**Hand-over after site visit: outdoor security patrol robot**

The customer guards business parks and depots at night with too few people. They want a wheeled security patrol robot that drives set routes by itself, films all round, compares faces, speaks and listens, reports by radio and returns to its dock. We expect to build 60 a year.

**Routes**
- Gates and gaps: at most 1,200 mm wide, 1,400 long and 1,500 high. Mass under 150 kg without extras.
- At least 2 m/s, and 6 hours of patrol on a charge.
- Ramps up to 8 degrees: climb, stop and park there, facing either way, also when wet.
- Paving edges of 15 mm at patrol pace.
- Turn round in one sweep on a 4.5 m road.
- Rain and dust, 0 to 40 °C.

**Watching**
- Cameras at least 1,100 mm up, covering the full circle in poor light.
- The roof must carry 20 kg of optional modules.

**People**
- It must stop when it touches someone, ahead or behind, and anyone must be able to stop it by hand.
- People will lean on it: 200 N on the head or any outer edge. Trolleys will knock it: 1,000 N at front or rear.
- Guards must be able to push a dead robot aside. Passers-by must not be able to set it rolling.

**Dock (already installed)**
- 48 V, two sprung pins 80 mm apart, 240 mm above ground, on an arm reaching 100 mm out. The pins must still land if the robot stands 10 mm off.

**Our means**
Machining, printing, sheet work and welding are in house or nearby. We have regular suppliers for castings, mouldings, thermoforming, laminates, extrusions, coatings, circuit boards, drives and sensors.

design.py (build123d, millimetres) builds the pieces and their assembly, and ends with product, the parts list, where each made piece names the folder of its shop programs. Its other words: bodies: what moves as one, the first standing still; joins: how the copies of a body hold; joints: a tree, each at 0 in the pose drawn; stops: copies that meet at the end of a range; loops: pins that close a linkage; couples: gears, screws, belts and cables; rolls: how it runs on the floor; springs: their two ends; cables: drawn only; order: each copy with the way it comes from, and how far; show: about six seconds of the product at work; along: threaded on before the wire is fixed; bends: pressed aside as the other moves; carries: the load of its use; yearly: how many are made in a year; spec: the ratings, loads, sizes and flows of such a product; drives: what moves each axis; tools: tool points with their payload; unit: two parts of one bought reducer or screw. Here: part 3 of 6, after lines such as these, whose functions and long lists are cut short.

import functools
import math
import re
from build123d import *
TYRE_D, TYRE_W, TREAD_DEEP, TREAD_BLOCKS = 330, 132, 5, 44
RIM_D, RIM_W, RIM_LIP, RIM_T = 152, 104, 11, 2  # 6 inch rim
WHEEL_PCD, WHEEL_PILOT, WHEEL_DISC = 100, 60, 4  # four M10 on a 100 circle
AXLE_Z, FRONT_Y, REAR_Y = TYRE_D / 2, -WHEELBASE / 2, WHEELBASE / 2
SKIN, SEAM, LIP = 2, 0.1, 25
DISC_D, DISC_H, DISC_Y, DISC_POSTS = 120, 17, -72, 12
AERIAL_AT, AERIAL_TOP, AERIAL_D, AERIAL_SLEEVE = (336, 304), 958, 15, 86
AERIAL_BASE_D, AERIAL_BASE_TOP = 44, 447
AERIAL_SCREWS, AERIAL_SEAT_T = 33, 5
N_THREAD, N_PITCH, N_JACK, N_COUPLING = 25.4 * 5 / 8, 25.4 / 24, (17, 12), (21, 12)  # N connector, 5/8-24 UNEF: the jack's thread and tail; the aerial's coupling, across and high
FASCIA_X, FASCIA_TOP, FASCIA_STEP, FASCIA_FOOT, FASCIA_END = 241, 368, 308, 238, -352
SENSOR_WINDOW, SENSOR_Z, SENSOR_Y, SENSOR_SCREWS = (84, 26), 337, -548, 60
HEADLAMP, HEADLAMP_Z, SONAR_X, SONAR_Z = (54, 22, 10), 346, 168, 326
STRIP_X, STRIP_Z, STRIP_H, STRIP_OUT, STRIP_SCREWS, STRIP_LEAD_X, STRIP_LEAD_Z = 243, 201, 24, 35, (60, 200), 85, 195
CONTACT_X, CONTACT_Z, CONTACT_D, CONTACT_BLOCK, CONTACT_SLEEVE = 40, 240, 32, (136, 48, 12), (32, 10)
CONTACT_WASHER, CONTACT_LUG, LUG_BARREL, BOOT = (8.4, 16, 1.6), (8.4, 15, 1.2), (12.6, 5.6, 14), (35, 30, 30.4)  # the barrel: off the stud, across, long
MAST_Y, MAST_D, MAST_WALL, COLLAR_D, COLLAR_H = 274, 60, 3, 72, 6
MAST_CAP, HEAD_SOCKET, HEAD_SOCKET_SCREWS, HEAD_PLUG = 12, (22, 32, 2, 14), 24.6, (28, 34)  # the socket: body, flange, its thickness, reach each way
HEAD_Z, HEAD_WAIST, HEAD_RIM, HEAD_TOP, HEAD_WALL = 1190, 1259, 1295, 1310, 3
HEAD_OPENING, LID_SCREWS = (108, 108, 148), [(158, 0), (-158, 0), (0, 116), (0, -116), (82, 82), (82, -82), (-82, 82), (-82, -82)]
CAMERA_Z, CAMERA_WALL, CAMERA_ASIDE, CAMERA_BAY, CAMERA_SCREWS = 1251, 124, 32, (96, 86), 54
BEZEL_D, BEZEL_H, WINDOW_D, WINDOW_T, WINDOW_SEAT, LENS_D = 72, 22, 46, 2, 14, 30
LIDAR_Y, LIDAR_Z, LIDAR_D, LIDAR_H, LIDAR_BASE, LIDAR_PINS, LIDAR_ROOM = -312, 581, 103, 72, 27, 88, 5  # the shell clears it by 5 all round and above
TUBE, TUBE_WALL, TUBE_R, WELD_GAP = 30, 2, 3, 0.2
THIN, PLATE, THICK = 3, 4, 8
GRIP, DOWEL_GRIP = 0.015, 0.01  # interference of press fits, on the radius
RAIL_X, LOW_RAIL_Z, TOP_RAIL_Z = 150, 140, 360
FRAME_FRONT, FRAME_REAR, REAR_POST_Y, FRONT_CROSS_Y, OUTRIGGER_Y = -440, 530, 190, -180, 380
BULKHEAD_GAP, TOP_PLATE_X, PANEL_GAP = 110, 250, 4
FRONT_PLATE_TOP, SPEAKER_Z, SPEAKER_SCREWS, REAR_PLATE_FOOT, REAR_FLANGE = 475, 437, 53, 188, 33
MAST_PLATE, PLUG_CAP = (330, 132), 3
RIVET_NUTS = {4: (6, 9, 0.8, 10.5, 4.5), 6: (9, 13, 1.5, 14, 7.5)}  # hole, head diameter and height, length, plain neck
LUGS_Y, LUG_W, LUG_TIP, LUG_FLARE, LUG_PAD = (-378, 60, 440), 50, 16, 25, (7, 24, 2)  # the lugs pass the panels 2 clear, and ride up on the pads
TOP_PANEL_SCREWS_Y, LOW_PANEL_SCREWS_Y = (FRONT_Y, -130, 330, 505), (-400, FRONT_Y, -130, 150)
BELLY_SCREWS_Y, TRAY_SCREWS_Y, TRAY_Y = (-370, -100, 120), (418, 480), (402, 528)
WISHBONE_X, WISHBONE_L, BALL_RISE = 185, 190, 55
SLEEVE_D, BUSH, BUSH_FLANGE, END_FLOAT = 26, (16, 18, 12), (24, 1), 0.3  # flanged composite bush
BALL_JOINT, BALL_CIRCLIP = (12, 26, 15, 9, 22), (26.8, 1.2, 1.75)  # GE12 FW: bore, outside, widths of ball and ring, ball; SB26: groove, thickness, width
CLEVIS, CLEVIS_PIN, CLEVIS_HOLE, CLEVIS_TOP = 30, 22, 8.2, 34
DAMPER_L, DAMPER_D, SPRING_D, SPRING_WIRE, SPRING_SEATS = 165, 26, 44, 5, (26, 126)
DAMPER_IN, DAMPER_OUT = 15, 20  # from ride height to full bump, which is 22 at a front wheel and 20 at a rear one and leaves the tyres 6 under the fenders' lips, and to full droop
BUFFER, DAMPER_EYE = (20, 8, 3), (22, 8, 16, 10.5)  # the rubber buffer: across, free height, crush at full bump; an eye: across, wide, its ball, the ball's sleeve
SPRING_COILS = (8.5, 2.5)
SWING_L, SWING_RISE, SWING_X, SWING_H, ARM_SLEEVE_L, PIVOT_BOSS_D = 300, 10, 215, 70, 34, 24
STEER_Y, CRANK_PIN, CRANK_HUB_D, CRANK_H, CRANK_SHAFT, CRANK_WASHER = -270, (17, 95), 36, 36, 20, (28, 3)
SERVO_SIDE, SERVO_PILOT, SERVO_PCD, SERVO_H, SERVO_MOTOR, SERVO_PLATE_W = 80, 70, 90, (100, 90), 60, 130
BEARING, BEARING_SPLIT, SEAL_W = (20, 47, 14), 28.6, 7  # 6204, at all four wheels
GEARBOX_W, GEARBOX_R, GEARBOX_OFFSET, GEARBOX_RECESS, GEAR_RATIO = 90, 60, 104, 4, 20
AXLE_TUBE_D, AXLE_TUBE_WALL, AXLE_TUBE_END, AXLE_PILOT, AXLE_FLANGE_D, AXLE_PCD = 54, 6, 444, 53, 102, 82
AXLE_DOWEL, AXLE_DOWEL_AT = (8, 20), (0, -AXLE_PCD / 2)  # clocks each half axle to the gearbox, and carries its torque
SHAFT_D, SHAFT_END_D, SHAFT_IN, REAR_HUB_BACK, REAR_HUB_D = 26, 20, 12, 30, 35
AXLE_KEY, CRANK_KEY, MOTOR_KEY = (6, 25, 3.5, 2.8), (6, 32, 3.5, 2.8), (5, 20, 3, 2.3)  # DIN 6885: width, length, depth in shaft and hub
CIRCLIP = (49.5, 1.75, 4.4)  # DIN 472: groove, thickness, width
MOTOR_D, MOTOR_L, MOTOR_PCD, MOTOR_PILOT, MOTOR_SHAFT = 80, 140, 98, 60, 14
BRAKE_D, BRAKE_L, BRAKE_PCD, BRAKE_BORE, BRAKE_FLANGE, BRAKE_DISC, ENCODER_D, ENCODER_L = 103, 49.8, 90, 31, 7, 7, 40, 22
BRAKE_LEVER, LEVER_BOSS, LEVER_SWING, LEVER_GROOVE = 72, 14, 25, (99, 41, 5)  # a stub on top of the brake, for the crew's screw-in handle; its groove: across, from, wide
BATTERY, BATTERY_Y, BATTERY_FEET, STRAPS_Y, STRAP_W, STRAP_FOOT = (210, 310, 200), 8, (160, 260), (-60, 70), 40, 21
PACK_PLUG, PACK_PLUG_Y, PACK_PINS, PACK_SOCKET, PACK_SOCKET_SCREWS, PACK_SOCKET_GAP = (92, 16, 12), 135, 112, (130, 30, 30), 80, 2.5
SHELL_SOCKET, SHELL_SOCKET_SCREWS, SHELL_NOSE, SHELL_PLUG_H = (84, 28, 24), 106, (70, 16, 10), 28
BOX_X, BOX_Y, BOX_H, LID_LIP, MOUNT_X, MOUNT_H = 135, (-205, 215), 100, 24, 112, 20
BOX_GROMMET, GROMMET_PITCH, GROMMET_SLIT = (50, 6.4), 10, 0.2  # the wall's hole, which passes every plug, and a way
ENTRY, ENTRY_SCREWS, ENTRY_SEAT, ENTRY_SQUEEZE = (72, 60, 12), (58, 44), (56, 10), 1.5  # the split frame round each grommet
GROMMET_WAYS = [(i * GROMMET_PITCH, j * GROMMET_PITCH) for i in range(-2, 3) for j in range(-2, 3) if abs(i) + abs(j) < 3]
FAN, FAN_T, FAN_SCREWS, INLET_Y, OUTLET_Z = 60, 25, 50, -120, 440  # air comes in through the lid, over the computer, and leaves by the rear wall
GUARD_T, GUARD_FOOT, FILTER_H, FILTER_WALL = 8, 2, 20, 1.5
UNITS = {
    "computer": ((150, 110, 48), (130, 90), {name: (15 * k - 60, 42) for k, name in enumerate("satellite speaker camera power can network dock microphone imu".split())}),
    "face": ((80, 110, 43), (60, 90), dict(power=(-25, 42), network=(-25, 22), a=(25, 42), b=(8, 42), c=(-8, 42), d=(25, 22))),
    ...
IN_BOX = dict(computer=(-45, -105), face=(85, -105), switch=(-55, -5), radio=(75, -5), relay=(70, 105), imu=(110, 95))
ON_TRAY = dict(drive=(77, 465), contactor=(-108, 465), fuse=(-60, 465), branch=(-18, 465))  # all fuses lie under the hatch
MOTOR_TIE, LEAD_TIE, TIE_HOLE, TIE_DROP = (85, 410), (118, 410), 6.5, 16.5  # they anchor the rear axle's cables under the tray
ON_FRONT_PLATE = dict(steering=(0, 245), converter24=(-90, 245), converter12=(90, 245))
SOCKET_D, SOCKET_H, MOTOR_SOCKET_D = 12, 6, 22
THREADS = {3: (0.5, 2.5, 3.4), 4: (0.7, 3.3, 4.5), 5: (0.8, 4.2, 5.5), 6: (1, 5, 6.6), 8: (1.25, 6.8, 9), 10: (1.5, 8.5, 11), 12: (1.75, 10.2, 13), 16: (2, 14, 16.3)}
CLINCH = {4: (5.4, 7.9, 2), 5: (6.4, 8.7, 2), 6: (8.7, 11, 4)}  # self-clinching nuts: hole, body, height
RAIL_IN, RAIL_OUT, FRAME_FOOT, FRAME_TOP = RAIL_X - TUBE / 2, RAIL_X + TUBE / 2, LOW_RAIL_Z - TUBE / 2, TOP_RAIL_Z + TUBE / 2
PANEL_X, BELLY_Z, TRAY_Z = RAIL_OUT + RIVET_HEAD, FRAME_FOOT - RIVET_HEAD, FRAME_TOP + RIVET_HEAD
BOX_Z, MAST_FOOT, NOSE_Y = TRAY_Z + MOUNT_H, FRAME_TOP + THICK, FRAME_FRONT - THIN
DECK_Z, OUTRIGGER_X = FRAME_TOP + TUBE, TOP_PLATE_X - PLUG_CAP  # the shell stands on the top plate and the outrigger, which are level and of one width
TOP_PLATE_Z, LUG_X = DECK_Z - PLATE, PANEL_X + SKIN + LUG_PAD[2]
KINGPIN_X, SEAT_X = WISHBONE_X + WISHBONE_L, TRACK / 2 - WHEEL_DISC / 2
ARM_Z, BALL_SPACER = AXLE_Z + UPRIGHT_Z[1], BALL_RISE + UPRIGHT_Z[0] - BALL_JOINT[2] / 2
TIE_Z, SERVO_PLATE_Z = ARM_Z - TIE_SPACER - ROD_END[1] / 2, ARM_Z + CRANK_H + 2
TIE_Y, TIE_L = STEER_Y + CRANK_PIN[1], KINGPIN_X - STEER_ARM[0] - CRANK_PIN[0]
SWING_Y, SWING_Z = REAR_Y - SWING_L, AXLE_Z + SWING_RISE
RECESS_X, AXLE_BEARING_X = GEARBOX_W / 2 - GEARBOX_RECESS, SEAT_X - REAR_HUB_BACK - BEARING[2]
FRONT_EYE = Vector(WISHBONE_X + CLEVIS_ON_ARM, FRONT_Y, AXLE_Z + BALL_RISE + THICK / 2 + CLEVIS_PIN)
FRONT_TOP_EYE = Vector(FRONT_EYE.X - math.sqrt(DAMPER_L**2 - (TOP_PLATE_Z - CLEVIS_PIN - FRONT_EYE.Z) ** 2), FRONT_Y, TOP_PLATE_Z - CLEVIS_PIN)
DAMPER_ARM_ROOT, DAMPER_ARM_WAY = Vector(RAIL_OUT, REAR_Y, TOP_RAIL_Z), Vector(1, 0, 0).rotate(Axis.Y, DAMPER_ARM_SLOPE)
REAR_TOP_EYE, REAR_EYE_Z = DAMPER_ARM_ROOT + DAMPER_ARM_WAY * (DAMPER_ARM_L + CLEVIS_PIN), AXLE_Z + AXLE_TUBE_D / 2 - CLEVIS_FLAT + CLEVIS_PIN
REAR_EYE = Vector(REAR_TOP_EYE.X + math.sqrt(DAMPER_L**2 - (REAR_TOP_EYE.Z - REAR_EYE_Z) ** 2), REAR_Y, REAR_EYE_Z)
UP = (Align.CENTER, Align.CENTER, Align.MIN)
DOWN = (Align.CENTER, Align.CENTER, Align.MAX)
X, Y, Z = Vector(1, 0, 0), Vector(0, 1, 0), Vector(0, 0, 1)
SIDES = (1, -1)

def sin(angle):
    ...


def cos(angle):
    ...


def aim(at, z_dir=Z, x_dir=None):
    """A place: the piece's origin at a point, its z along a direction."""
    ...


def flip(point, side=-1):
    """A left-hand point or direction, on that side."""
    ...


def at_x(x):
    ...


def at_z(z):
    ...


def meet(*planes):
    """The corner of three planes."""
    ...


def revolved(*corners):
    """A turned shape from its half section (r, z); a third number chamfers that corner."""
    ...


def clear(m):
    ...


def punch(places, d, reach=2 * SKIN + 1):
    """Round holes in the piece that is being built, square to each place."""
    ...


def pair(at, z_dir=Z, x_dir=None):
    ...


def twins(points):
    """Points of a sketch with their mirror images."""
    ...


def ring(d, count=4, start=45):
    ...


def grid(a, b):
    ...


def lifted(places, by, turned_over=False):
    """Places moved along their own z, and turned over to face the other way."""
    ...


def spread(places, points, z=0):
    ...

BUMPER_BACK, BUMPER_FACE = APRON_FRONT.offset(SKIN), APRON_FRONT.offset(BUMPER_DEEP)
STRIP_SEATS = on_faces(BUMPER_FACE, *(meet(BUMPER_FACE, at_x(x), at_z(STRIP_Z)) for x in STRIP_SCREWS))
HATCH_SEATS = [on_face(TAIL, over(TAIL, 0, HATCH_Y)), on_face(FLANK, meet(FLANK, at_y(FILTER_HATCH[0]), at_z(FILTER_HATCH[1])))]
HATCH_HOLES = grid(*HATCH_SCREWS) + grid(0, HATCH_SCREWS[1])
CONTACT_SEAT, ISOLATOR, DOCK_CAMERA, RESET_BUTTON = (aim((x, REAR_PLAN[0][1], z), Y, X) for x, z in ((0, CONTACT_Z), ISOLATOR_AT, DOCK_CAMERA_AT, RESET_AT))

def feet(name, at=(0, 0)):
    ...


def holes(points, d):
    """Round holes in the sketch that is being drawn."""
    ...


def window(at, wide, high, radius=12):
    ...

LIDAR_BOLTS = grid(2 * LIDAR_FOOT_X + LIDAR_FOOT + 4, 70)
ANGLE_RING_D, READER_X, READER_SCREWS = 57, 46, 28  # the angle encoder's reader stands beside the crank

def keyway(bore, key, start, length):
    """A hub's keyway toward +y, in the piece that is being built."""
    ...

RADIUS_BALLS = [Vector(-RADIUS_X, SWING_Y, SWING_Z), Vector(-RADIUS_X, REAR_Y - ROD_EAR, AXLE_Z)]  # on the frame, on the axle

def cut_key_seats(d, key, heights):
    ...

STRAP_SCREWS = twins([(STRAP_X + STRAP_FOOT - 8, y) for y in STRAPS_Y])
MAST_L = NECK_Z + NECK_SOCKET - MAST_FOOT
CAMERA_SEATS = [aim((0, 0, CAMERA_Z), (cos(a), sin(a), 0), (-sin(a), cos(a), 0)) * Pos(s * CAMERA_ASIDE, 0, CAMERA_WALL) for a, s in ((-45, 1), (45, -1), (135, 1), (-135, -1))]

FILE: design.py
# ---------------------------------------------------------------- standard parts


def hexagon(across_flats, z, high, mode=Mode.ADD):
    with BuildSketch(Plane.XY.offset(z)) as flat:
        RegularPolygon(across_flats / 2, 6, major_radius=False)
    extrude(flat.sketch, amount=high, mode=mode)


def shank(m, length):
    return [(m / 2, 0), (m / 2, -length, 0.6 * THREADS[m][0]), (0, -length)]


HEADS = {3: (5.5, 2.5), 4: (7, 3), 5: (8.5, 4), 6: (10, 5), 8: (13, 6), 10: (16, 8), 12: (18, 10)}  # ISO 4762: diameter, socket
FLATS = {4: 7, 8: 13, 10: 16, 12: 18, 16: 24}


@functools.cache
def make_cap_screw(m, length):
    d, socket = HEADS[m]
    with BuildPart() as screw:
        add(revolved((0, m), (d / 2, m, 0.05 * d), (d / 2, 0), *shank(m, length)))
        hexagon(socket, m, -0.55 * m, Mode.SUBTRACT)
    return screw.part


@functools.cache
def make_button_screw(m, length):
    r, high = {3: 5.7, 4: 7.6, 5: 9.5, 6: 10.5}[m] / 2, 0.55 * m
    with BuildPart() as screw:
        add(revolved((0, high), (0.45 * r, high), (0.9 * r, 0.4 * high), (r, 0.15 * high), (r, 0), *shank(m, length)))
        hexagon(0.6 * m, high, -0.6 * high, Mode.SUBTRACT)
    return screw.part


def make_wheel_bolt():
    with BuildPart() as bolt:
        add(revolved((0, 0), *shank(10, 16)))
        hexagon(FLATS[10], 0, 6.4)
    return bolt.part


def make_tapping_screw():
    with BuildPart() as screw:
        add(revolved((0, 2.4), (1.8, 2.4), (2.75, 1.4), (2.75, 0), (1.45, 0), (1.45, -7.2), (0.3, -9.5), (0, -9.5)))
        with Locations((0, 0, 2.4)):
            Box(3, 0.7, 2, mode=Mode.SUBTRACT)
            Box(0.7, 3, 2, mode=Mode.SUBTRACT)
    return screw.part


def make_set_screw(length):
    with BuildPart() as screw:
        add(revolved((0, 0), *shank(8, length)))
        hexagon(4, 0, -4, Mode.SUBTRACT)
    return screw.part


@functools.cache
def make_nut(m, high, collar=0, across_flats=None):
    """A hexagon nut; with a collar, a nylon-insert nut."""
    with BuildPart() as nut:
        hexagon(across_flats or FLATS[m], 0, high)
        if collar:
            add(revolved((0, high), (0.47 * FLATS[m], high), (0.4 * FLATS[m], high + collar), (0, high + collar)))
        Cylinder(m / 2, 60, mode=Mode.SUBTRACT)
    return nut.part


LOCK_NUT_T = 2.8


def make_lock_nut(d=16):
    return make_nut(d, LOCK_NUT_T, across_flats=19)


def make_ring(bore, outside, high, start=0):
    return revolved((bore / 2, start), (outside / 2, start), (outside / 2, start + high), (bore / 2, start + high))


def make_clinch_nut(m):
    hole, body, high = CLINCH[m]
    return revolved((m / 2, -0.9), (hole / 2, -0.9), (hole / 2, 0), (body / 2, 0), (body / 2, high), (m / 2, high))


def make_rivet_nut(m):  # as set, its neck pressed out into the hole
    hole, head, high, length, neck = RIVET_NUTS[m]
    return revolved((0.6 * m, high), (head / 2, high), (head / 2, 0), (hole / 2, 0), (hole / 2, -length, 0.4), (m / 2, -length), (m / 2, -neck), (0.6 * m, -neck))


def make_dowel(d, length):
    return revolved((0, 0), (d / 2, 0, 0.1 * d), (d / 2, length, 0.1 * d), (0, length))


def make_key(key):
    with BuildPart() as bar:
        with BuildSketch():
            SlotOverall(key[1], key[0])
        extrude(amount=key[0])
    return bar.part


def make_circlip():
    groove, t, wide = CIRCLIP
    r = groove / 2
    with BuildPart() as clip:
        with BuildSketch():
            Circle(r)
            with Locations((0, -0.2 * wide)):
                Circle(r - 0.8 * wide, mode=Mode.SUBTRACT)
            with Locations(*twins([(6.2, 4.2 - r)])):  # lugs
                Circle(3)
            holes(twins([(6.2, 4.6 - r)]), 2.5)
            Rectangle(7.3, 2 * r, align=(Align.CENTER, Align.MAX), mode=Mode.SUBTRACT)
        extrude(amount=t)
    return clip.part

def make_ball_circlip():
    groove, t, wide = BALL_CIRCLIP
    with BuildPart() as clip:
        with BuildSketch():
            Circle(groove / 2)
            Circle(groove / 2 - wide, mode=Mode.SUBTRACT)
            Rectangle(8, groove, align=(Align.CENTER, Align.MAX), mode=Mode.SUBTRACT)
        extrude(amount=-t)
    return clip.part


def make_bush():
    flange, t = BUSH_FLANGE
    return revolved((BUSH[0] / 2, t, 0.4), (flange / 2, t), (flange / 2, 0), (BUSH[1] / 2, 0), (BUSH[1] / 2, t - BUSH[2], 0.3), (BUSH[0] / 2, t - BUSH[2]))


def make_inner_ring():
    bore, outside = BEARING[0] / 2, BEARING_SPLIT / 2
    return revolved((bore, 0, 0.5), (outside, 0), (outside, BEARING[2]), (bore, BEARING[2], 0.5))


def make_outer_ring():
    inside = BEARING_SPLIT / 2 + 0.3
    return revolved((inside, 0), (BEARING[1] / 2, 0, 0.5), (BEARING[1] / 2, BEARING[2], 0.5), (inside, BEARING[2]))


def make_seal(shaft):
    r, room = shaft / 2, (BEARING[1] + 0.2 - shaft) / 2  # its rubber jacket is oversize
    case = [(0.93, 0), (1, 0.1), (1, 0.9), (0.93, 1), (0.76, 1), (0.72, 0.95), (0.72, 0.28)]
    lip = [(0.3, 0.28), (0.3, 0.95), (0.23, 0.95), (0, 0.72), (0.2, 0.28), (0.22, 0)]
    return revolved(*((r + a * room, b * SEAL_W) for a, b in case), *((r + a * SEAL_W, b * SEAL_W) for a, b in lip))


def make_dust_cap():
    r = BEARING[1] / 2 + 0.035  # driven into the hub's bore
    return revolved((0, 25), (r - 2, 25, 5), (r - 2, 1.5), (r + 2, 1.5), (r + 2, 0), (r, 0), (r, -6, 0.4), (r - 1, -6), (r - 1, -0.5), (r - 3, -0.5), (r - 3, 24, 4.5), (0, 24))


def make_rod_end(size):
    """The eye lies flat, its stud points along -x."""
    m, _, wide, eye, ball, length, thread = size
    with BuildPart() as body:
        add(revolved((0, -wide / 2), (eye / 2, -wide / 2, 1.5), (eye / 2, wide / 2, 1.5), (0, wide / 2)))
        with Locations(aim((0, 0, 0), X)):
            add(revolved((0, -eye / 2 + 2), (0.46 * wide, -eye / 2 + 2), (m / 2, thread - length), (m / 2, -length, 1), (0, -length)))
        Sphere(ball / 2 + 0.03, mode=Mode.SUBTRACT)
    return body.part


def make_ball(bore, wide, d):
    with BuildPart() as ball:
        Sphere(d / 2)
        Box(d, d, wide, mode=Mode.INTERSECT)
        Cylinder(bore / 2, wide, mode=Mode.SUBTRACT)
    return ball.part


def make_ball_joint():  # the outer ring of the spherical bearing
    _, outside, _, wide, ball = BALL_JOINT
    with BuildPart() as race:
        add(revolved((0, -wide / 2), (outside / 2, -wide / 2, 0.3), (outside / 2, wide / 2, 0.3), (0, wide / 2)))
        Sphere(ball / 2 + 0.03, mode=Mode.SUBTRACT)
    return race.part


def make_tube_plug(tall):
    inside = [side - 2 * TUBE_WALL for side in (TUBE, tall)]
    with BuildPart() as plug:
        with BuildSketch():
            RectangleRounded(TUBE, tall, TUBE_R)
        extrude(amount=PLUG_CAP)
        with BuildSketch():
            RectangleRounded(inside[0] - 3, inside[1] - 3, 1)
        extrude(amount=-12)
        with BuildSketch(at_z(-4), at_z(-7.5), at_z(-11)):  # lamellae, 0.5 oversize when free, and drawn bent over in the tube
            RectangleRounded(inside[0] + 4 * GRIP, inside[1] + 4 * GRIP, TUBE_R - TUBE_WALL + 2 * GRIP)
        extrude(amount=-0.8)
        Box(inside[0] - 6, inside[1] - 6, 12, align=DOWN, mode=Mode.SUBTRACT)
    return plug.part


def make_cable_tie(bundle):
    """Snaps into a sheet at z = 0; its loop hangs below, round a cable along y."""
    r, loop = TIE_HOLE / 2, bundle / 2 + 0.1
    with BuildPart() as tie:
        add(revolved((0, SKIN + 4), (r - 1.5, SKIN + 4), (r + 0.4, SKIN), (r - 0.1, SKIN), (r - 0.1, 0), (7, 0), (7, -1.5), (2.5, -1.5), (2.5, loop - TIE_DROP), (0, loop - TIE_DROP)))
        with Locations((0, 0, 0.5)):  # the slot between its barbs
            Box(2 * r - 3, 10, 8, align=UP, mode=Mode.SUBTRACT)
        with Locations(aim((0, 0, -TIE_DROP), Y)):
            Cylinder(loop + 1.3, 5)
            Cylinder(loop, 6, mode=Mode.SUBTRACT)
    return tie.part


def make_grommet(hole, bore, wall):
    r, barb = hole / 2, hole / 2 + (hole - bore) / 4
    return revolved((bore / 2, 2.2, 0.5), (r + 3, 2.2, 0.8), (r + 3, 0), (r, 0), (r, -wall), (barb, -wall), (barb, -wall - 2.2, 1.2), (bore / 2, -wall - 2.2, 0.5))


def make_box_grommet():
    """Slit from its rim down each row of ways, so that leads are laid in with their plugs on. It is drawn free; its frame squeezes it
    against the wall and shuts the slits. Each way has a thin membrane, which stays shut or grips its cable; these are undrawn."""
    with BuildPart() as insert:
        with BuildSketch():
            Circle(ENTRY_SEAT[0] / 2)
            holes(GROMMET_WAYS, BOX_GROMMET[1])
            with Locations(*GROMMET_WAYS):
                Rectangle(GROMMET_SLIT, ENTRY_SEAT[0], align=(Align.CENTER, Align.MIN), mode=Mode.SUBTRACT)
        extrude(amount=ENTRY_SEAT[1] + ENTRY_SQUEEZE)
    return insert.part


def make_entry_frame():
    """One of two like halves, which are closed round the grommet and its leads."""
    with BuildPart() as half:
        with BuildSketch():
            RectangleRounded(*ENTRY[:2], 5)
            holes([(0, 0)], BOX_GROMMET[0])
            holes(grid(*ENTRY_SCREWS), clear(4))
        extrude(amount=ENTRY[2])
        Cylinder(ENTRY_SEAT[0] / 2, ENTRY_SEAT[1], align=UP, mode=Mode.SUBTRACT)
        split(bisect_by=Plane.YZ, keep=Keep.TOP)
    return half.part


def make_contact_lug():
    """A ring terminal bent square, its barrel beside the stud toward -y."""
    (bore, outside, t), (off, barrel, long) = CONTACT_LUG, LUG_BARREL
    with BuildPart() as lug:
        with BuildSketch():
            Circle(outside / 2)
            Rectangle(barrel - 1, off, align=(Align.CENTER, Align.MAX))
            Circle(bore / 2, mode=Mode.SUBTRACT)
        extrude(amount=t)
        with Locations((0, -off, 0)):
            Cylinder(barrel / 2, long, align=UP)
    return lug.part


def make_contact_boot():
    """Its mouth is drawn free; the sleeve stretches it by a twentieth."""
    (outside, long, mouth), room, neck = BOOT, CONTACT_SLEEVE[0] / 2, CONTACT_SLEEVE[1] - SKIN
    with BuildPart() as boot:
        add(revolved((mouth / 2, 0, 0.5), (outside / 2, 0), (outside / 2, long, 1), (0, long), (0, long - 1.5), (room, long - 1.5), (room, neck), (mouth / 2, neck)))
        punch([Pos(0, -LUG_BARREL[0], long)], 4.2)
    return boot.part


def make_rubber_mount():
    return revolved((0, MOUNT_H - 6), (3, MOUNT_H - 6), (3, MOUNT_H), (10, MOUNT_H, 0.3), (10, 0, 0.3), *shank(6, 18))


# ---------------------------------------------------------------- bought wheels, dampers and drives


def make_tyre():
    r, half, bead, seat = TYRE_D / 2 - TREAD_DEEP, TYRE_W / 2, RIM_W / 2, RIM_D / 2
    rows = [(0, r, 0, 0), (20.5, r - 0.8, 4.5, 0.5), (40.5, r - 4, 14, 0), (56, r - 12.5, 43, 0.5)]  # across, radius, lean and stagger of each row of blocks
    with BuildPart() as tyre:
        with BuildSketch(Plane.XZ):
            for wall, mode in ((0, Mode.ADD), (7, Mode.SUBTRACT)):
                with BuildLine():
                    foot, flank, shoulder = (seat + RIM_LIP + 0.5, bead - wall), (r - 24, half - 3 - wall), (r - 6 - wall, half - 19 - wall / 2)
                    for s in SIDES:
                        Line((seat, s * foot[1]), (foot[0], s * foot[1]))
                        ThreePointArc(*((a, s * b) for a, b in (foot, (r - 46, half - wall), flank)))
                        ThreePointArc(*((a, s * b) for a, b in (flank, (r - 13 - 0.7 * wall, half - 9 - 0.7 * wall), shoulder)))
                    ThreePointArc(shoulder, (r - wall, 0), (shoulder[0], -shoulder[1]))
                    Line((seat, foot[1]), (seat, -foot[1]))
                make_face(mode=mode)
        revolve(axis=Axis.Z)
        with BuildPart(mode=Mode.PRIVATE) as block:  # a chevron of the turf tread
            with BuildSketch(Plane.XY.offset(-3)):
                Polygon((-8.5, -11), (0, -5), (8.5, -11), (8.5, 5), (0, 11), (-8.5, 5), align=None)
            extrude(amount=TREAD_DEEP + 2.8)
        with Locations(*(Rot(0, 0, (k + stagger) * 360 / TREAD_BLOCKS) * aim((radius, 0, s * z), (cos(lean), 0, s * sin(lean)), (-s * sin(lean), 0, cos(lean))) * Pos(0, 0, 0.2 - lean / 25)
                         for z, radius, lean, stagger in rows for s in (SIDES if z else (1,)) for k in range(TREAD_BLOCKS))):
            add(block.part)
    return tyre.part


def make_rim():
    seat, bead, t = RIM_D / 2, RIM_W / 2, RIM_T
    half = [(WHEEL_PILOT / 2, WHEEL_DISC / 2), (seat - 12, WHEEL_DISC / 2), (seat - 8, 6), (seat - 8, bead - 22), (seat - t, bead - 14), (seat - t, bead + t, 1.5), (seat + RIM_LIP - 3, bead + t), (seat + RIM_LIP - 1, bead + 7),
            (seat + RIM_LIP + 1, bead + 6), (seat + RIM_LIP - 1.5, bead), (seat, bead), (seat, bead - 15), (seat - 6, bead - 23)]
    with BuildPart() as rim:
        add(revolved(*half, *((r, -z, *edge) for r, z, *edge in reversed(half))))
        punch([Pos(*p) for p in ring(WHEEL_PCD)], clear(10))
        with Locations(aim((seat - 5, 0, bead - 18), (-sin(40), 0, cos(40)))):  # valve
            Cylinder(4, 26, align=UP)
    return rim.part


PISTON_Z = (87, 95)
DAMPER_MOUTH = PISTON_Z[0] - DAMPER_OUT - 8  # the body's lower face
BUFFER_Z = DAMPER_MOUTH - DAMPER_IN - BUFFER[1] + BUFFER[2]


def damper_eye(z):
    eye, wide, ball, _ = DAMPER_EYE
    with Locations(aim((0, 0, z), Y)):
        Cylinder(eye / 2, wide)
        Sphere(ball / 2 + 0.03, mode=Mode.SUBTRACT)


def make_damper_ball():
    """Its sleeve fills the clevis, whose bolt clamps it; the sleeve's ends are as wide as the ball, so that they don't bed in."""
    _, _, d, sleeve = DAMPER_EYE
    end = CLEVIS / 2 - THIN
    with BuildPart() as ball:
        Sphere(d / 2)
        Cylinder(sleeve / 2, 2 * end)
        with Locations(*(aim(Z * side * end, Z * side) for side in SIDES)):
            Cylinder(d / 2, end - d / 2, align=DOWN)
        Cylinder(4.05, CLEVIS, mode=Mode.SUBTRACT)
    return ball.part


def make_damper_body():
    r, seat, (low, high) = DAMPER_D / 2, SPRING_SEATS[1], (PISTON_Z[0] - DAMPER_OUT, PISTON_Z[1] + DAMPER_IN)
    with BuildPart() as body:
        add(revolved((5.05, DAMPER_MOUTH), (r, DAMPER_MOUTH, 1), (r, seat), (24, seat), (24, seat + 7, 1), (r, seat + 7), (r, DAMPER_L - 24, 2), (7, DAMPER_L - 24), (7, DAMPER_L - 8.5, 2),
                     (0, DAMPER_L - 8.5), (0, high), (10.05, high), (10.05, low), (5.05, low)))
        damper_eye(DAMPER_L)
    return body.part


def make_damper_rod():
    seat = SPRING_SEATS[0]
    with BuildPart() as rod:
        add(revolved((0, 8.5), (7, 8.5, 2), (7, seat - 4), (24, seat - 4, 1), (24, seat), (12, seat), (BUFFER[0] / 2, BUFFER_Z), (5, BUFFER_Z), (5, PISTON_Z[0]), (10, PISTON_Z[0]), (10, PISTON_Z[1]), (0, PISTON_Z[1])))
        damper_eye(0)
    return rod.part


def make_damper_buffer():  # drawn free; the body meets it 12 from ride height
    return make_ring(10, *BUFFER[:2], BUFFER_Z)


def make_damper_spring():
    """Progressively wound; as drawn, at ride height, its close coils have just come together."""
    (close, wide), r, start = SPRING_COILS, (SPRING_D - SPRING_WIRE) / 2, SPRING_SEATS[0] + SPRING_WIRE / 2
    shut = close * (SPRING_WIRE + 0.1)
    rest = SPRING_SEATS[1] - SPRING_SEATS[0] - SPRING_WIRE - shut
    with BuildPart() as spring:
        for coils, long, z, turn in ((close, shut, start, 0), (wide, rest, start + shut, 360 * close)):
            with BuildLine(mode=Mode.PRIVATE) as coil:
                Helix(long / coils, long, r, center=(0, 0, z))
            path = coil.line.rotate(Axis.Z, turn)
            with BuildSketch(Plane(origin=path @ 0, z_dir=path % 0)):
                Circle(SPRING_WIRE / 2)
            sweep(path=path, is_frenet=True)
        with Locations(path @ 0):  # where the pitch changes
            Sphere(SPRING_WIRE / 2 + 0.05)
    return spring.part


def sockets(places, d=SOCKET_D):
    """Sealed sockets on the unit that is being built. Each has its key at another angle, so that no plug fits its neighbour."""
    with Locations(*lifted(places, -1)):
        Cylinder(d / 2, SOCKET_H + 1, align=UP)
    with Locations(*(place * Rot(0, 0, k * 360 / len(places)) * Pos(d / 2, 0, SOCKET_H) for k, place in enumerate(places))):
        Box(3, 2, SOCKET_H - 2, align=DOWN, mode=Mode.SUBTRACT)


def threaded(places, m, deep):
    with Locations(*places):
        Cylinder(m / 2, deep, align=DOWN, mode=Mode.SUBTRACT)


SERVO_SOCKETS = [Pos(x, 0, sum(SERVO_H)) for x in (-15, 15)]
SERVO_BOLTS = lifted([Pos(*p) for p in ring(SERVO_PCD)], 0, True)
SERVO_DROP = SERVO_PLATE_Z + THICK - ARM_Z  # from its flange to the crank's underside


def make_steering_servo():
    with BuildPart() as servo:
        with BuildSketch(Plane.XY, Plane.XY.offset(SERVO_H[0] - 14)):  # the gearbox's flanges
            RectangleRounded(SERVO_SIDE, SERVO_SIDE, 4)
        extrude(amount=14)
        Cylinder(SERVO_SIDE / 2 - 1, SERVO_H[0], align=UP)
        Cylinder(SERVO_PILOT / 2, 3, align=DOWN)
        with BuildSketch(Plane.XY.offset(SERVO_H[0])) as motor:
            Rectangle(SERVO_MOTOR, SERVO_MOTOR)
            chamfer(motor.vertices(), 8)
        extrude(amount=SERVO_H[1])
        Cylinder(12.55, 50, mode=Mode.SUBTRACT)
        threaded(SERVO_BOLTS, 6, 13)
        sockets(SERVO_SOCKETS)
    return servo.part


def make_steering_output():
    shoulder, end = CRANK_H - SERVO_DROP, 1 - SERVO_DROP
    with BuildPart() as shaft:
        add(revolved((0, 25), (12.5, 25), (12.5, shoulder), (CRANK_SHAFT / 2 - 0.01, shoulder), (CRANK_SHAFT / 2 - 0.01, end, 0.5), (0, end)))
        cut_key_seats(CRANK_SHAFT, CRANK_KEY, [(shoulder + end) / 2])
        threaded([aim((0, 0, end), -Z)], 6, 16)
    return shaft.part


READER_FACE = ANGLE_RING_D / 2 + 0.2
READER_LEAD = aim((READER_FACE + 25, 0, -5.5), X)


def make_angle_reader():
    with BuildPart() as reader:
        with Locations((READER_FACE, 0, 0)):
            Box(25, 35, 11, align=(Align.MIN, Align.CENTER, Align.MAX))
        punch([Pos(READER_X, y) for _, y in grid(0, READER_SCREWS)], clear(3), 12)
    return reader.part


def make_angle_ring():
    return make_ring(CRANK_HUB_D + 0.06, ANGLE_RING_D, 9, -11)


# The gearbox, motor, brake and encoder are drawn along z (the robot's x), with the motor toward +y.
GEARBOX_BOLTS = [aim((x, y, s * GEARBOX_W / 2), Z * s) for s in SIDES for x, y in ring(AXLE_PCD)]
MOTOR_BOLTS = [Pos(x, GEARBOX_OFFSET + y, GEARBOX_W / 2) for x, y in ring(MOTOR_PCD)]
BRAKE_BOLTS, ENCODER_BOLTS = ring(BRAKE_PCD, 3, 90), ring(ENCODER_D + 10, 2, 90)
MOTOR_SOCKET, BRAKE_SOCKET, ENCODER_SOCKET = (aim((-r, 0, z), -X) for r, z in ((MOTOR_D / 2 + 8, 40), (BRAKE_D / 2, 28), (ENCODER_D / 2, 13)))
MOTOR_KEYS = (-20, MOTOR_L + BRAKE_FLANGE + 11)


def make_gearbox_case():
    half = GEARBOX_W / 2
    with BuildPart() as case:
        with BuildSketch():
            SlotCenterPoint((0, GEARBOX_OFFSET / 2), (0, GEARBOX_OFFSET), 2 * GEARBOX_R)
        extrude(amount=half, both=True)
        chamfer(case.edges().filter_by(lambda e: abs(e.center().Z) > half - 1), 3)
        with BuildSketch():  # the joint of its halves
            SlotCenterPoint((0, GEARBOX_OFFSET / 2), (0, GEARBOX_OFFSET), 2 * GEARBOX_R + 10)
        extrude(amount=6, both=True)
        with Locations(aim((-GEARBOX_R, GEARBOX_OFFSET / 2, 22), -X)):  # breather
            Cylinder(6, 14, align=UP)
        with BuildSketch():  # room of the gears
            SlotCenterPoint((0, GEARBOX_OFFSET / 2), (0, GEARBOX_OFFSET), 2 * GEARBOX_R - 10)
        extrude(amount=20, both=True, mode=Mode.SUBTRACT)
        Cylinder(17.55, GEARBOX_W, mode=Mode.SUBTRACT)
        with Locations((0, GEARBOX_OFFSET, 0)):
            Cylinder(12.55, half, align=UP, mode=Mode.SUBTRACT)
        punch([Pos(0, 0, s * half) for s in SIDES], AXLE_PILOT, GEARBOX_RECESS)
        punch([Pos(0, GEARBOX_OFFSET, half)], MOTOR_PILOT + 0.1, 3.5)
        punch([Pos(*AXLE_DOWEL_AT, s * half) for s in SIDES], AXLE_DOWEL[0] + 0.05, AXLE_DOWEL[1] - THICK + 2)
        threaded(GEARBOX_BOLTS, 8, 18)
        threaded(MOTOR_BOLTS, 6, 16)
    return case.part


def make_gearbox_output():  # a side gear of the differential, its teeth undrawn
    with BuildPart() as gear:
        add(revolved((0, 0.3), (54, 0.3), (54, 19.95), (17.5, 19.95), (17.5, RECESS_X - 1), (SHAFT_END_D / 2, RECESS_X - 1, 0.5), (SHAFT_END_D / 2, 10), (0, 10)))
        keyway(SHAFT_END_D, AXLE_KEY, 10, GEARBOX_W)
    return gear.part


def make_gearbox_input():  # the reduction stages, their teeth undrawn
    with BuildPart() as gear:
        add(revolved((0, -19.95), (49.8, -19.95), (49.8, 19.95), (12.5, 19.95), (12.5, RECESS_X - 1), (MOTOR_SHAFT / 2, RECESS_X - 1, 0.5), (MOTOR_SHAFT / 2, 10), (0, 10)))
        keyway(MOTOR_SHAFT, MOTOR_KEY, 10, GEARBOX_W)
    return gear.part


def make_motor_stator():
    r, shaft = MOTOR_D / 2, MOTOR_SHAFT / 2 + 0.05
    with BuildPart() as stator:
        add(revolved((0, -3), (MOTOR_PILOT / 2, -3, 0.5), (MOTOR_PILOT / 2, 0), (r, 0), (r, MOTOR_L - 12), (BRAKE_D / 2, MOTOR_L - 12, 1), (BRAKE_D / 2, MOTOR_L), (0, MOTOR_L)))
        with BuildSketch():
            RectangleRounded(MOTOR_D + 4, MOTOR_D + 4, 6)
            holes(ring(MOTOR_PCD), clear(6))
        extrude(amount=10)
        with Locations(MOTOR_SOCKET):  # terminal box
            Box(36, 36, 14, align=DOWN)
        add(revolved((0, -3), (shaft, -3), (shaft, 20), (22.5, 20), (22.5, MOTOR_L - 25), (shaft, MOTOR_L - 25), (shaft, MOTOR_L), (0, MOTOR_L)), mode=Mode.SUBTRACT)
        threaded([Pos(*p, MOTOR_L) for p in BRAKE_BOLTS], 5, 11)
        sockets([MOTOR_SOCKET], MOTOR_SOCKET_D)
    return stator.part


def make_motor_rotor():
    shaft, tail = MOTOR_SHAFT / 2, MOTOR_L + BRAKE_L
    with BuildPart() as rotor:
        add(revolved((0, -32), (shaft, -32, 0.5), (shaft, 20.1), (22, 20.1), (22, MOTOR_L - 25.1), (shaft, MOTOR_L - 25.1), (shaft, tail - 10, 0.5), (4, tail - 10), (4, tail + 16, 0.5), (0, tail + 16)))
        cut_key_seats(MOTOR_SHAFT, MOTOR_KEY, MOTOR_KEYS)
    return rotor.part


def make_brake_flange():  # the steel face that the disc is pressed on
    with BuildPart() as flange:
        with BuildSketch():
            Circle(BRAKE_D / 2 - 0.5)
            holes([(0, 0)], BRAKE_BORE)
            holes(BRAKE_BOLTS, 5.3)
        extrude(amount=BRAKE_FLANGE)
    return flange.part


def make_brake_body():  # coil, armature plate and spacer sleeves; the encoder shuts its bore
    r, bore, plate, (groove, low, wide) = BRAKE_D / 2, BRAKE_BORE / 2, BRAKE_FLANGE + BRAKE_DISC, LEVER_GROOVE
    with BuildPart() as brake:
        add(revolved((bore, plate), (r - 0.5, plate), (r - 0.5, plate + 6), (r, plate + 6), (r, low), (groove / 2, low), (groove / 2, low + wide), (r, low + wide), (r, BRAKE_L, 1), (bore, BRAKE_L)))
        with Locations(*(Pos(*p, BRAKE_FLANGE) for p in BRAKE_BOLTS)):
            Cylinder(4.5, BRAKE_DISC, align=UP)
            Cylinder(2.65, BRAKE_L, align=UP, mode=Mode.SUBTRACT)
        threaded([Pos(*p, BRAKE_L) for p in ENCODER_BOLTS], 3, 8)
        sockets([BRAKE_SOCKET])
    return brake.part


def make_brake_band():  # stretched over flange and armature, it shuts the disc in
    return make_ring(BRAKE_D - 1.2, BRAKE_D + 2, BRAKE_DISC + 10, BRAKE_FLANGE - 4)


LEVER_SOCKET = aim((0, BRAKE_LEVER, LEVER_GROOVE[1] + LEVER_GROOVE[2] / 2), Y)


def make_brake_lever():
    """The hand release, toward +y. Its ring has a switch, and cams that draw the armature back; these are undrawn, simplified.
    It has no latch: let go, the brake's springs turn it back. The stub can't be worked without its M8 handle, which the crew keeps."""
    groove, low, wide = LEVER_GROOVE
    with BuildPart() as lever:
        with BuildSketch(at_z(low + 0.1)):
            Circle(BRAKE_D / 2 + 5)
            Circle(groove / 2 + 0.1, mode=Mode.SUBTRACT)
        extrude(amount=wide - 0.2)
        with Locations(LEVER_SOCKET):
            Cylinder(LEVER_BOSS / 2, BRAKE_LEVER - BRAKE_D / 2 - 1, align=DOWN)
        threaded([LEVER_SOCKET], 8, 14)
    return lever.part


def make_brake_rotor():
    start, disc, hub = BRAKE_FLANGE, BRAKE_FLANGE + BRAKE_DISC, BRAKE_FLANGE + 22
    with BuildPart() as rotor:
        add(revolved((MOTOR_SHAFT / 2, start), (39.5, start), (39.5, disc), (15, disc), (15, hub), (MOTOR_SHAFT / 2, hub)))
        keyway(MOTOR_SHAFT, MOTOR_KEY, 0, hub)
    return rotor.part


def make_encoder_case():
    with BuildPart() as case:
        Cylinder(ENCODER_D / 2, ENCODER_L, align=UP)
        with BuildSketch():
            SlotCenterPoint((0, 0), ENCODER_BOLTS[0], 9)
            holes(ENCODER_BOLTS, clear(3))
        extrude(amount=3)
        add(revolved((0, 0), (7.05, 0), (7.05, 10), (16, 10), (16, 18), (0, 18)), mode=Mode.SUBTRACT)
        sockets([ENCODER_SOCKET])
    return case.part


def make_encoder_disc():
    return revolved((4, 1), (7, 1), (7, 13), (15, 13), (15, 14), (4, 14))


# ---------------------------------------------------------------- bought electrics, lamps and sensors


def make_unit(name):
    (long, wide, high), _, plugs = UNITS[name]
    with BuildPart() as unit:
        with BuildSketch():
            RectangleRounded(long, wide, 3)
        extrude(amount=high)
        if min(long, wide) >= 70:  # cooling fins
            with Locations((0, -10 * (wide > 85), high)):
                with GridLocations(8, 0, long // 8 - 1, 1):
                    Box(4.5, wide - 48, 16, mode=Mode.SUBTRACT)
        threaded(lifted([Pos(*p) for p in feet(name)], 0, True), 4, 8)
        heavy = [plugs["motor"]] if name == "drive" else []
        sockets([Pos(*p, high) for p in plugs.values() if p not in heavy])
        for p in heavy:
            sockets([Pos(*p, high)], MOTOR_SOCKET_D)
    return unit.part


def make_battery():
    with BuildPart() as battery:
        with BuildSketch():
            RectangleRounded(*BATTERY[:2], 8)
        extrude(amount=BATTERY[2])
        chamfer(battery.faces().sort_by(Axis.Z)[-1].edges(), 3)
        with Locations(*grid(*BATTERY_FEET)):
            Cylinder(7, THIN - 0.5, align=DOWN)
        with Locations((0, PACK_PLUG_Y, BATTERY[2])):  # one plug for all its leads, between two guide pins
            Box(*PACK_PLUG, align=UP)
            with Locations(*grid(PACK_PINS, 0)):
                add(revolved((0, 0), (4, 0), (4, 16), (1, 24), (0, 24)))
    return battery.part


def make_pack_socket():
    """Hangs over the battery, whose plug enters it as the pan is lifted. Its insert floats by 3 each way, which is undrawn."""
    long, wide, high = PACK_SOCKET
    with BuildPart() as socket:
        with BuildSketch():
            RectangleRounded(long, wide, 3)
        extrude(amount=-high)
        with Locations((0, 0, -high)):
            Box(PACK_PLUG[0] + 0.6, PACK_PLUG[1] + 0.6, PACK_PLUG[2] - PACK_SOCKET_GAP + 0.5, align=UP, mode=Mode.SUBTRACT)
            with Locations(*grid(PACK_PINS, 0)):
                add(revolved((0, 0), (6, 0), (4.2, 2), (4.2, 24), (0, 24)), mode=Mode.SUBTRACT)
        threaded([Pos(*p) for p in grid(PACK_SOCKET_SCREWS, 0)], 4, 8)
    return socket.part


def make_shell_socket():
    long, wide, high = SHELL_SOCKET
    with BuildPart() as socket:
        with BuildSketch():
            RectangleRounded(SHELL_SOCKET_SCREWS + 14, wide, 3)
            holes(grid(SHELL_SOCKET_SCREWS, 0), clear(4))
        extrude(amount=PLATE)
        with BuildSketch():
            RectangleRounded(long, wide, 3)
        extrude(amount=high)
        with Locations((0, 0, high)):
            add(shell_nose(0.2), mode=Mode.SUBTRACT)
    return socket.part


def shell_nose(play):
    """Two of its corners are cut, so that it goes in one way only."""
    with BuildPart(mode=Mode.PRIVATE) as nose:
        with BuildSketch() as plan:
            Rectangle(SHELL_NOSE[0] + 2 * play, SHELL_NOSE[1] + 2 * play)
            chamfer(plan.vertices().group_by(Axis.Y)[0], 4)
        extrude(amount=-SHELL_NOSE[2] - play)
    return nose.part


def make_shell_plug():
    """Gathers all leads of the shell. Its two latches are undrawn."""
    with BuildPart() as plug:
        with BuildSketch():
            RectangleRounded(*SHELL_SOCKET[:2], 3)
        extrude(amount=SHELL_PLUG_H)
        chamfer(plug.faces().sort_by(Axis.Z)[-1].edges(), 1.5)
        add(shell_nose(0))
    return plug.part


def make_head_socket():
    body, flange, t, reach = HEAD_SOCKET
    with BuildPart() as socket:
        with BuildSketch():
            RectangleRounded(flange, flange, 3)
            holes(grid(HEAD_SOCKET_SCREWS, HEAD_SOCKET_SCREWS), 3.2)
        extrude(amount=t)
        add(revolved((0, -reach), (body / 2, -reach, 0.5), (body / 2, reach, 0.5), (0, reach)))
    return socket.part


def make_head_plug():
    """Stands on the end of the socket's barrel. Its key and its push-pull latch are undrawn."""
    (d, long), bore = HEAD_PLUG, HEAD_SOCKET[0] / 2 + 0.1
    return revolved((0, 0), (bore, 0), (bore, -9, 0.5), (d / 2, -9), (d / 2, long - 9, 2), (0, long - 9))


FAN_LEAD = aim((FAN / 2, 0, 18), X)


def make_fan():
    """It blows toward -z, out through its struts."""
    with BuildPart() as fan:
        with BuildSketch():
            RectangleRounded(FAN, FAN, 4)
            Circle(FAN / 2 - 1.5, mode=Mode.SUBTRACT)
            holes(grid(FAN_SCREWS, FAN_SCREWS), 4.3)
        extrude(amount=FAN_T)
        Cylinder(15.5, FAN_T - 1, align=UP)
        with PolarLocations(21, 3, 90):
            Box(17, 3, 3, align=UP)
        with Locations(*(Rot(0, 0, k * 360 / 7) * Pos(20, 0, 14) * Rot(50, 0, 0) for k in range(7))):
            Box(14, 16, 1)
    return fan.part


def air_slots():
    for k in range(-3, 4):
        window((0, 7 * k), 52 - 2.5 * k * k, 5, 1)


def make_fan_guard():
    """Its foot is set back, for the filter's barbs."""
    with BuildPart() as guard:
        for side, z, high in ((FAN - 2, 0, GUARD_FOOT), (FAN, GUARD_FOOT, GUARD_T - GUARD_FOOT)):
            with BuildSketch(at_z(z)):
                RectangleRounded(side, side, 3)
                holes(grid(FAN_SCREWS, FAN_SCREWS), 4.3)
                air_slots()
            extrude(amount=high)
    return guard.part


def make_fan_filter():
    """A cap that is pulled off its guard by hand. The mat that fills it is undrawn."""
    bore, outside = FAN + 0.4, FAN + 0.4 + 2 * FILTER_WALL
    with BuildPart() as cap:
        with BuildSketch(at_z(0.5)):
            RectangleRounded(outside, outside, 3 + FILTER_WALL)
            air_slots()
        extrude(amount=FILTER_H - 0.5)
        for side, high in ((bore, GUARD_T), (FAN - 2, FILTER_H - FILTER_WALL)):
            with BuildSketch():
                RectangleRounded(side, side, 3)
            extrude(amount=high, mode=Mode.SUBTRACT)
        for side in SIDES:  # barbs, with a lead-in
            with BuildSketch(Plane.YZ):
                Polygon(*[(side * y, z) for y, z in ((bore / 2, 0.5), (bore / 2, GUARD_FOOT), (FAN / 2 - 0.5, GUARD_FOOT))][::side], align=None)
            extrude(amount=8, both=True)
    return cap.part


SPEAKER_DEEP, SPEAKER_BOLTS = 33, lifted([Pos(*p) for p in grid(SPEAKER_SCREWS, SPEAKER_SCREWS)], 0, True)


def make_speaker():
    with BuildPart() as speaker:
        with BuildSketch():
            RectangleRounded(66, 66, 6)
        extrude(amount=9)
        add(revolved((0, 0), (30, 0), (30, 9), (22, 22), (22, SPEAKER_DEEP), (0, SPEAKER_DEEP)))
        add(revolved((0, 0), (28, 0), (8, 14), (0, 11)), mode=Mode.SUBTRACT)
        threaded(SPEAKER_BOLTS, 4, 8)
    return speaker.part


STEM = 16  # threaded stem of the units that stand in a panel hole


def stem(m):
    Cylinder(m / 2, STEM, align=DOWN)


def make_lamp(size, m):
    with BuildPart() as lamp:
        with BuildSketch():
            RectangleRounded(*size[:2], size[1] / 4)
        extrude(amount=size[2])
        chamfer(lamp.faces().sort_by(Axis.Z)[-1].edges(), size[2] / 4)
        if size is HEADLAMP:
            with Locations((0, 0, size[2] - 4)):
                with GridLocations(15, 0, 3, 1):  # lenses
                    Sphere(6.5, arc_size1=0, align=UP)
        stem(m)
    return lamp.part


def make_sonar():
    return revolved((0, 2), (7.5, 2), (7.5, 3), (11, 3, 1), (11, 0), (8, 0), (8, -STEM), (0, -STEM))


def make_dock_camera():
    return revolved((0, 8), (6, 8), (8, 10), (13, 10, 1), (13, 0), (8, 0), (8, -STEM), (0, -STEM))


def make_reset_button():
    return revolved((0, -6), (7, -6), (7, -2), (6.1, -2), (6.1, 2), (9, 2, 1), (9, 0), (8, 0), (8, -STEM), (0, -STEM))


def make_reset_head():
    """Its collar keeps it in the body. Its stem stands on the sprung contact, which is undrawn."""
    return revolved((0, -6), (2, -6), (2, -4), (6.9, -4), (6.9, -2), (6, -2), (6, 2, 0.5), (0, 2))


def make_satellite_disc():
    r = DISC_D / 2
    with BuildPart() as disc:
        add(revolved((0, DISC_H), (r, DISC_H, 1.5), (r, DISC_H - 8, 1), (r - 4, DISC_H - 8), (r - 4, 4), (r - 1, 4), (r - 1, 0), (8, 0), (8, -STEM), (0, -STEM)))
        with PolarLocations(r - 4.5, DISC_POSTS):  # screw posts in its waist
            Cylinder(3, DISC_H - 4, align=UP)
    return disc.part


def make_aerial():
    """Its foot is an N coupling, which is screwed onto the jack from above."""
    r, high, foot, (coupling, tall) = AERIAL_D / 2, AERIAL_TOP - AERIAL_BASE_TOP, LOCK_NUT_T + 0.5, N_COUPLING
    floor = N_JACK[0] - AERIAL_SEAT_T
    return revolved((0, high), (r + 1.5, high, 1), (r + 1.5, high - 22), (r, high - 22), (r, AERIAL_SLEEVE), (r + 1, AERIAL_SLEEVE), (r + 1, AERIAL_SLEEVE - 22), (r - 0.5, AERIAL_SLEEVE - 22),
                    (r - 0.5, foot + tall), (coupling / 2, foot + tall, 1), (coupling / 2, foot), (N_THREAD / 2, foot), (N_THREAD / 2, floor), (0, floor))


def make_aerial_jack():
    """Comes crimped on its lead, and is fitted from below; its hexagon lies under z = 0."""
    thread, tail = N_JACK
    with BuildPart() as jack:
        add(revolved((0, thread), (N_THREAD / 2, thread, 0.5), (N_THREAD / 2, 0), (3.5, 0), (3.5, -tail), (0, -tail)))
        hexagon(19, 0, -3)
    return jack.part


LIDAR_SOCKET = aim((0, LIDAR_D / 2, 6.5), Y)


def make_lidar_base():
    with BuildPart() as base:
        add(revolved((0, 0), (LIDAR_D / 2, 0, 0.5), (LIDAR_D / 2, LIDAR_BASE, 2), (0, LIDAR_BASE)))
        with Locations(*grid(0, LIDAR_PINS)):
            Cylinder(2, 3, align=DOWN)
        threaded([Rot(180, 0, 0)], 6, 12)
    return base.part


def make_lidar_window():
    return revolved((0, LIDAR_BASE), (LIDAR_D / 2 - 4, LIDAR_BASE), (LIDAR_D / 2 - 2, LIDAR_H - 8), (LIDAR_D / 2, LIDAR_H - 8), (LIDAR_D / 2, LIDAR_H, 2), (0, LIDAR_H))


SENSOR_DROP = FASCIA_TOP - SKIN - SENSOR_Z
SENSOR_LEAD = aim((0, 13, -15), Y)


def make_depth_camera():
    with BuildPart() as camera:
        Box(SENSOR_WINDOW[0] - 4, 26, SENSOR_DROP + 12, align=DOWN)
        punch([aim((x, -13, -SENSOR_DROP), Y) for x in (-26, 0, 26)], 13, 2)
        threaded([Pos(*p) for p in grid(SENSOR_SCREWS, 0)], 4, 8)
    return camera.part


CAMERA_BACK = 36


def make_camera():
    with BuildPart() as camera:
        with BuildSketch():
            RectangleRounded(CAMERA_SCREWS + 10, 40, 3)
            holes(grid(CAMERA_SCREWS, 0), clear(3))
        extrude(amount=-3)
        Box(38, 38, CAMERA_BACK, align=DOWN)
        add(revolved((0, 0), (LENS_D / 2, 0), (LENS_D / 2, 15, 0.5), (12, 15), (12, 12), (0, 14.5)))
    return camera.part


def make_camera_window():
    return revolved((0, 0), (WINDOW_D / 2, 0), (WINDOW_D / 2, WINDOW_T, 0.3), (0, WINDOW_T))


MICROPHONE = (9.7, 4.5)


def make_microphone():
    r, high = MICROPHONE[0] / 2, MICROPHONE[1]
    return revolved((0, 0.5), (3.5, 0.5), (3.5, 0), (r, 0, 0.3), (r, high, 0.3), (0, high))


def make_strip():
    """A bumper's switch strip: a hollow, round-nosed rubber profile on a tapped rail. Its hollow is undrawn."""
    r = STRIP_H / 2
    section = [(0, -r), (STRIP_OUT - r, -r), (STRIP_OUT, 0), (STRIP_OUT - r, r), (0, r)]
    with BuildPart() as strip:
        for x in (-STRIP_X, 0, STRIP_X):
            corners = [(meet(BUMPER_FACE.offset(out), at_x(abs(x)), at_z(0)).Y, STRIP_Z + z) for out, z in section]
            with BuildSketch(Plane.YZ.offset(x)):
                with BuildLine():
                    Polyline(*corners[3:], *corners[:2])
                    ThreePointArc(*corners[1:4])
                make_face()
        loft(ruled=True)
        threaded(lifted(STRIP_SEATS, 0, True), 4, 8)
    return strip.part


def make_stop_body():
    return revolved((0, -1), (9.2, -1), (9.2, 11), (14.75, 11, 1), (14.75, 0), (11, 0), (11, -13), (0, -13))

def make_stop_head():
    with BuildPart() as head:
        add(revolved((0, 10), (9, 10), (9, 20), (20, 20, 1), (20, 39), (0, 39)))
        fillet(head.edges().group_by(Axis.Z)[-1], 9.5)
    return head.part


STOP_LEAD = aim((-9.85, 0, -40), -X)


def make_stop_contacts():
    with BuildPart() as contacts:
        with Locations((0, 0, -13)):
            Box(29.5, 29.5, 6, align=DOWN)
            with GridLocations(10, 0, 2, 1):
                Box(9.7, 38, 34, align=DOWN)
    return contacts.part


ISOLATOR_SOCKETS = [aim((x, 0, -SKIN - 38), -Z) for x in (-15, 0, 15)]


def make_isolator():
    with BuildPart() as switch:
        add(revolved((0, 0), (6.1, 0), (6.1, 3.1), (4.1, 3.1), (4.1, 10), (11, 10), (11, -SKIN), (24, -SKIN), (24, -SKIN - 38, 1), (0, -SKIN - 38)))
        sockets(ISOLATOR_SOCKETS)
    return switch.part


def make_isolator_key():
    """Captive in the barrel while the switch is on."""
    with BuildPart() as key:
        add(revolved((0, 0), (6, 0), (6, 3), (4, 3), (4, 10), (7, 10), (7, 18), (0, 18)))
        with Locations((0, 0, 18)):
            Box(20, 6, 16, align=UP)
    return key.part


# ---------------------------------------------------------------- where the copies stand


def pairs(*places):
    """Left-hand places, each as (point, z direction, x direction), followed by their right-hand twins."""
    return [pair(*place)[k] for k in (0, 1) for place in places]


def inside(places, wall=SKIN):
    """The far side of a wall, facing away from it."""
    return lifted(places, -wall, True)


def on(bases, *places):
    return [base * place for base in bases for place in places]


def standing(y):
    """For a plate drawn in x and z, with its back at y."""
    return Pos(0, y, 0) * Rot(90, 0, 0)


def unit_screws(names, wall):
    return inside([UNIT_AT[name] * Pos(*foot) for name in names for foot in feet(name)], wall)


HOME = [Location()]
PIVOTS = [Vector(WISHBONE_X, FRONT_Y, AXLE_Z + rise) for rise in (-BALL_RISE, BALL_RISE)]  # lower, upper
BALLS = [pivot + X * WISHBONE_L for pivot in PIVOTS]
KINGPIN, TIE_BALLS = Vector(KINGPIN_X, FRONT_Y, AXLE_Z), [Vector(CRANK_PIN[0] + x, TIE_Y, TIE_Z) for x in (0, TIE_L)]  # inner, outer
SWING_PIVOT = Vector(SWING_X, SWING_Y, SWING_Z)
DAMPERS = [(flip(eye, side), flip(top, side)) for eye, top in ((FRONT_EYE, FRONT_TOP_EYE), (REAR_EYE, REAR_TOP_EYE)) for side in SIDES]  # eye and top eye; all pins lie along y
DAMPER_SEATS = [aim(eye, top - eye, Y.cross(top - eye)) for eye, top in DAMPERS]
DAMPER_EYES = [ends[k] for k in (0, 1) for ends in DAMPERS]
DAMPER_BOLTS = [aim(eye - Y * CLEVIS / 2, -Y) for eye in DAMPER_EYES]
CLEVIS_WAYS = [Z] * 4 + [-Z] * 2 + [flip(DAMPER_ARM_WAY, side) for side in SIDES]
SWING_SEAT, RADIUS_SEATS, RADIUS_WAY = [aim(SWING_PIVOT, X)], [aim(ball, -X) for ball in RADIUS_BALLS], (RADIUS_BALLS[1] - RADIUS_BALLS[0]).normalized()  # each faces its screw's head
AXLE, FRONT_HUBS = pair((0, REAR_Y, AXLE_Z), X, -Z)[:1] + [aim((0, REAR_Y, AXLE_Z), -X, Z)], pair((SEAT_X, FRONT_Y, AXLE_Z), X, Z)
REAR_HUBS = lifted(AXLE, SEAT_X)
MOTOR = [AXLE[0] * Pos(0, GEARBOX_OFFSET, GEARBOX_W / 2)]
BRAKE, ENCODER = lifted(MOTOR, MOTOR_L), lifted(MOTOR, MOTOR_L + BRAKE_L)
CRANK, SERVO_PLATE, SERVO = ([Pos(0, STEER_Y, z)] for z in (ARM_Z, SERVO_PLATE_Z, SERVO_PLATE_Z + THICK))
SIDE_NUTS = {z: [((RAIL_OUT, y, z), X) for y in ys] for z, ys in ((TOP_RAIL_Z, LUGS_Y + TOP_PANEL_SCREWS_Y), (LOW_RAIL_Z, LOW_PANEL_SCREWS_Y))}
TRAY_NUTS, BELLY_NUTS = [((RAIL_X, y, FRAME_TOP), Z) for y in TRAY_SCREWS_Y], [((RAIL_X, y, FRAME_FOOT), -Z) for y in BELLY_SCREWS_Y]
LUG_SEATS = [aim((side * LUG_X, y, TOP_RAIL_Z), X * side, Y * side) for side in SIDES for y in LUGS_Y]
MAST, HEAD, LIDAR, PACK = [Pos(0, MAST_Y, MAST_FOOT)], [Pos(0, MAST_Y, 0)], [Pos(0, LIDAR_Y, LIDAR_Z)], [Pos(0, BATTERY_Y, BELLY_Z)]
LIDAR_FEET, STRAP_FEET = spread([Pos(0, FRONT_Y, TOP_PLATE_Z)], LIDAR_BOLTS), spread(HOME, STRAP_SCREWS, BELLY_Z)
UNIT_AT = {**{name: Pos(*at, BOX_Z + SKIN) for name, at in IN_BOX.items()}, **{name: Pos(*at, TRAY_Z + SKIN) for name, at in ON_TRAY.items()},
           **{name: aim((x, FRAME_FRONT, z), Y, -X) for name, (x, z) in ON_FRONT_PLATE.items()}}
SPEAKER, CAMERAS, HEAD_SCREWS = [aim((0, FRAME_FRONT, SPEAKER_Z), Y, X)], on(HEAD, *CAMERA_SEATS), spread(HEAD, LID_SCREWS, HEAD_RIM)
CONTACTS, HATCH_BOLTS = spread([CONTACT_SEAT], grid(2 * CONTACT_X, 0)), spread(HATCH_SEATS, HATCH_HOLES)
WASHER_T, NUT_T = 3, {8: 4, 10: 5, 12: 6}  # ISO 7089 M16; ISO 4035
LUG_WASHER, MOUNT_WASHER, NECK_WASHER = (6.4, 17, 3), (6.4, 10, 0.7), (5.3, 10, 1)  # bore, outside, thickness
BALL_SEATS = pairs(*((ball, Z * s, X) for ball, s in zip(BALLS, (-1, 1))))  # each faces its screw's head
PACK_SEAT, MAST_TOP = spread(PACK, [(0, PACK_PLUG_Y)], BATTERY[2] + PACK_SOCKET_GAP + PACK_SOCKET[2]), lifted(MAST, MAST_L - HEAD_SOCKET[2])
SHELL_SEAT = [Pos(0, OUTRIGGER_Y, DECK_Z + RIVET_NUTS[4][2])]
STUDS = inside(CONTACTS, CONTACT_SLEEVE[1])  # each lug is clamped between two nuts, so that no plastic lies in the contact's load path
LUG_ON_STUD = CONTACT_WASHER[2] + NUT_T[8]

AT = {
    # Frame
    "Bulkhead": [standing(FRONT_Y - BULKHEAD_GAP / 2), standing(FRONT_Y + BULKHEAD_GAP / 2 + PLATE)],
    "Servo plate": SERVO_PLATE,
    "Upper rail": pair((RAIL_X, 0, TOP_RAIL_Z)),
    "Lower rail": pair((RAIL_X, 0, LOW_RAIL_Z)),
    "Post": [Pos(side * RAIL_X, y, LOW_RAIL_Z + TUBE / 2) * Rot(90, 0, 0) for side in SIDES for y in (SWING_Y, REAR_POST_Y)],
    "Cross tube": [aim((0, y, z), up, Y) for y, z, up in ((FRONT_CROSS_Y, TOP_RAIL_Z, Z), (REAR_POST_Y, TOP_RAIL_Z, Z), (REAR_POST_Y, LOW_RAIL_Z, -Z))],
    "Outrigger": [aim((0, OUTRIGGER_Y, FRAME_TOP + TUBE / 2), Z, Y)],
    "Front plate": [standing(FRAME_FRONT)],
    "Rear plate": [standing(FRAME_REAR + THIN)],
    "Top plate": [Pos(0, FRONT_Y, TOP_PLATE_Z)],
    "Mast plate": [Pos(0, MAST_Y, FRAME_TOP)],
    "Pack plate": PACK_SEAT,
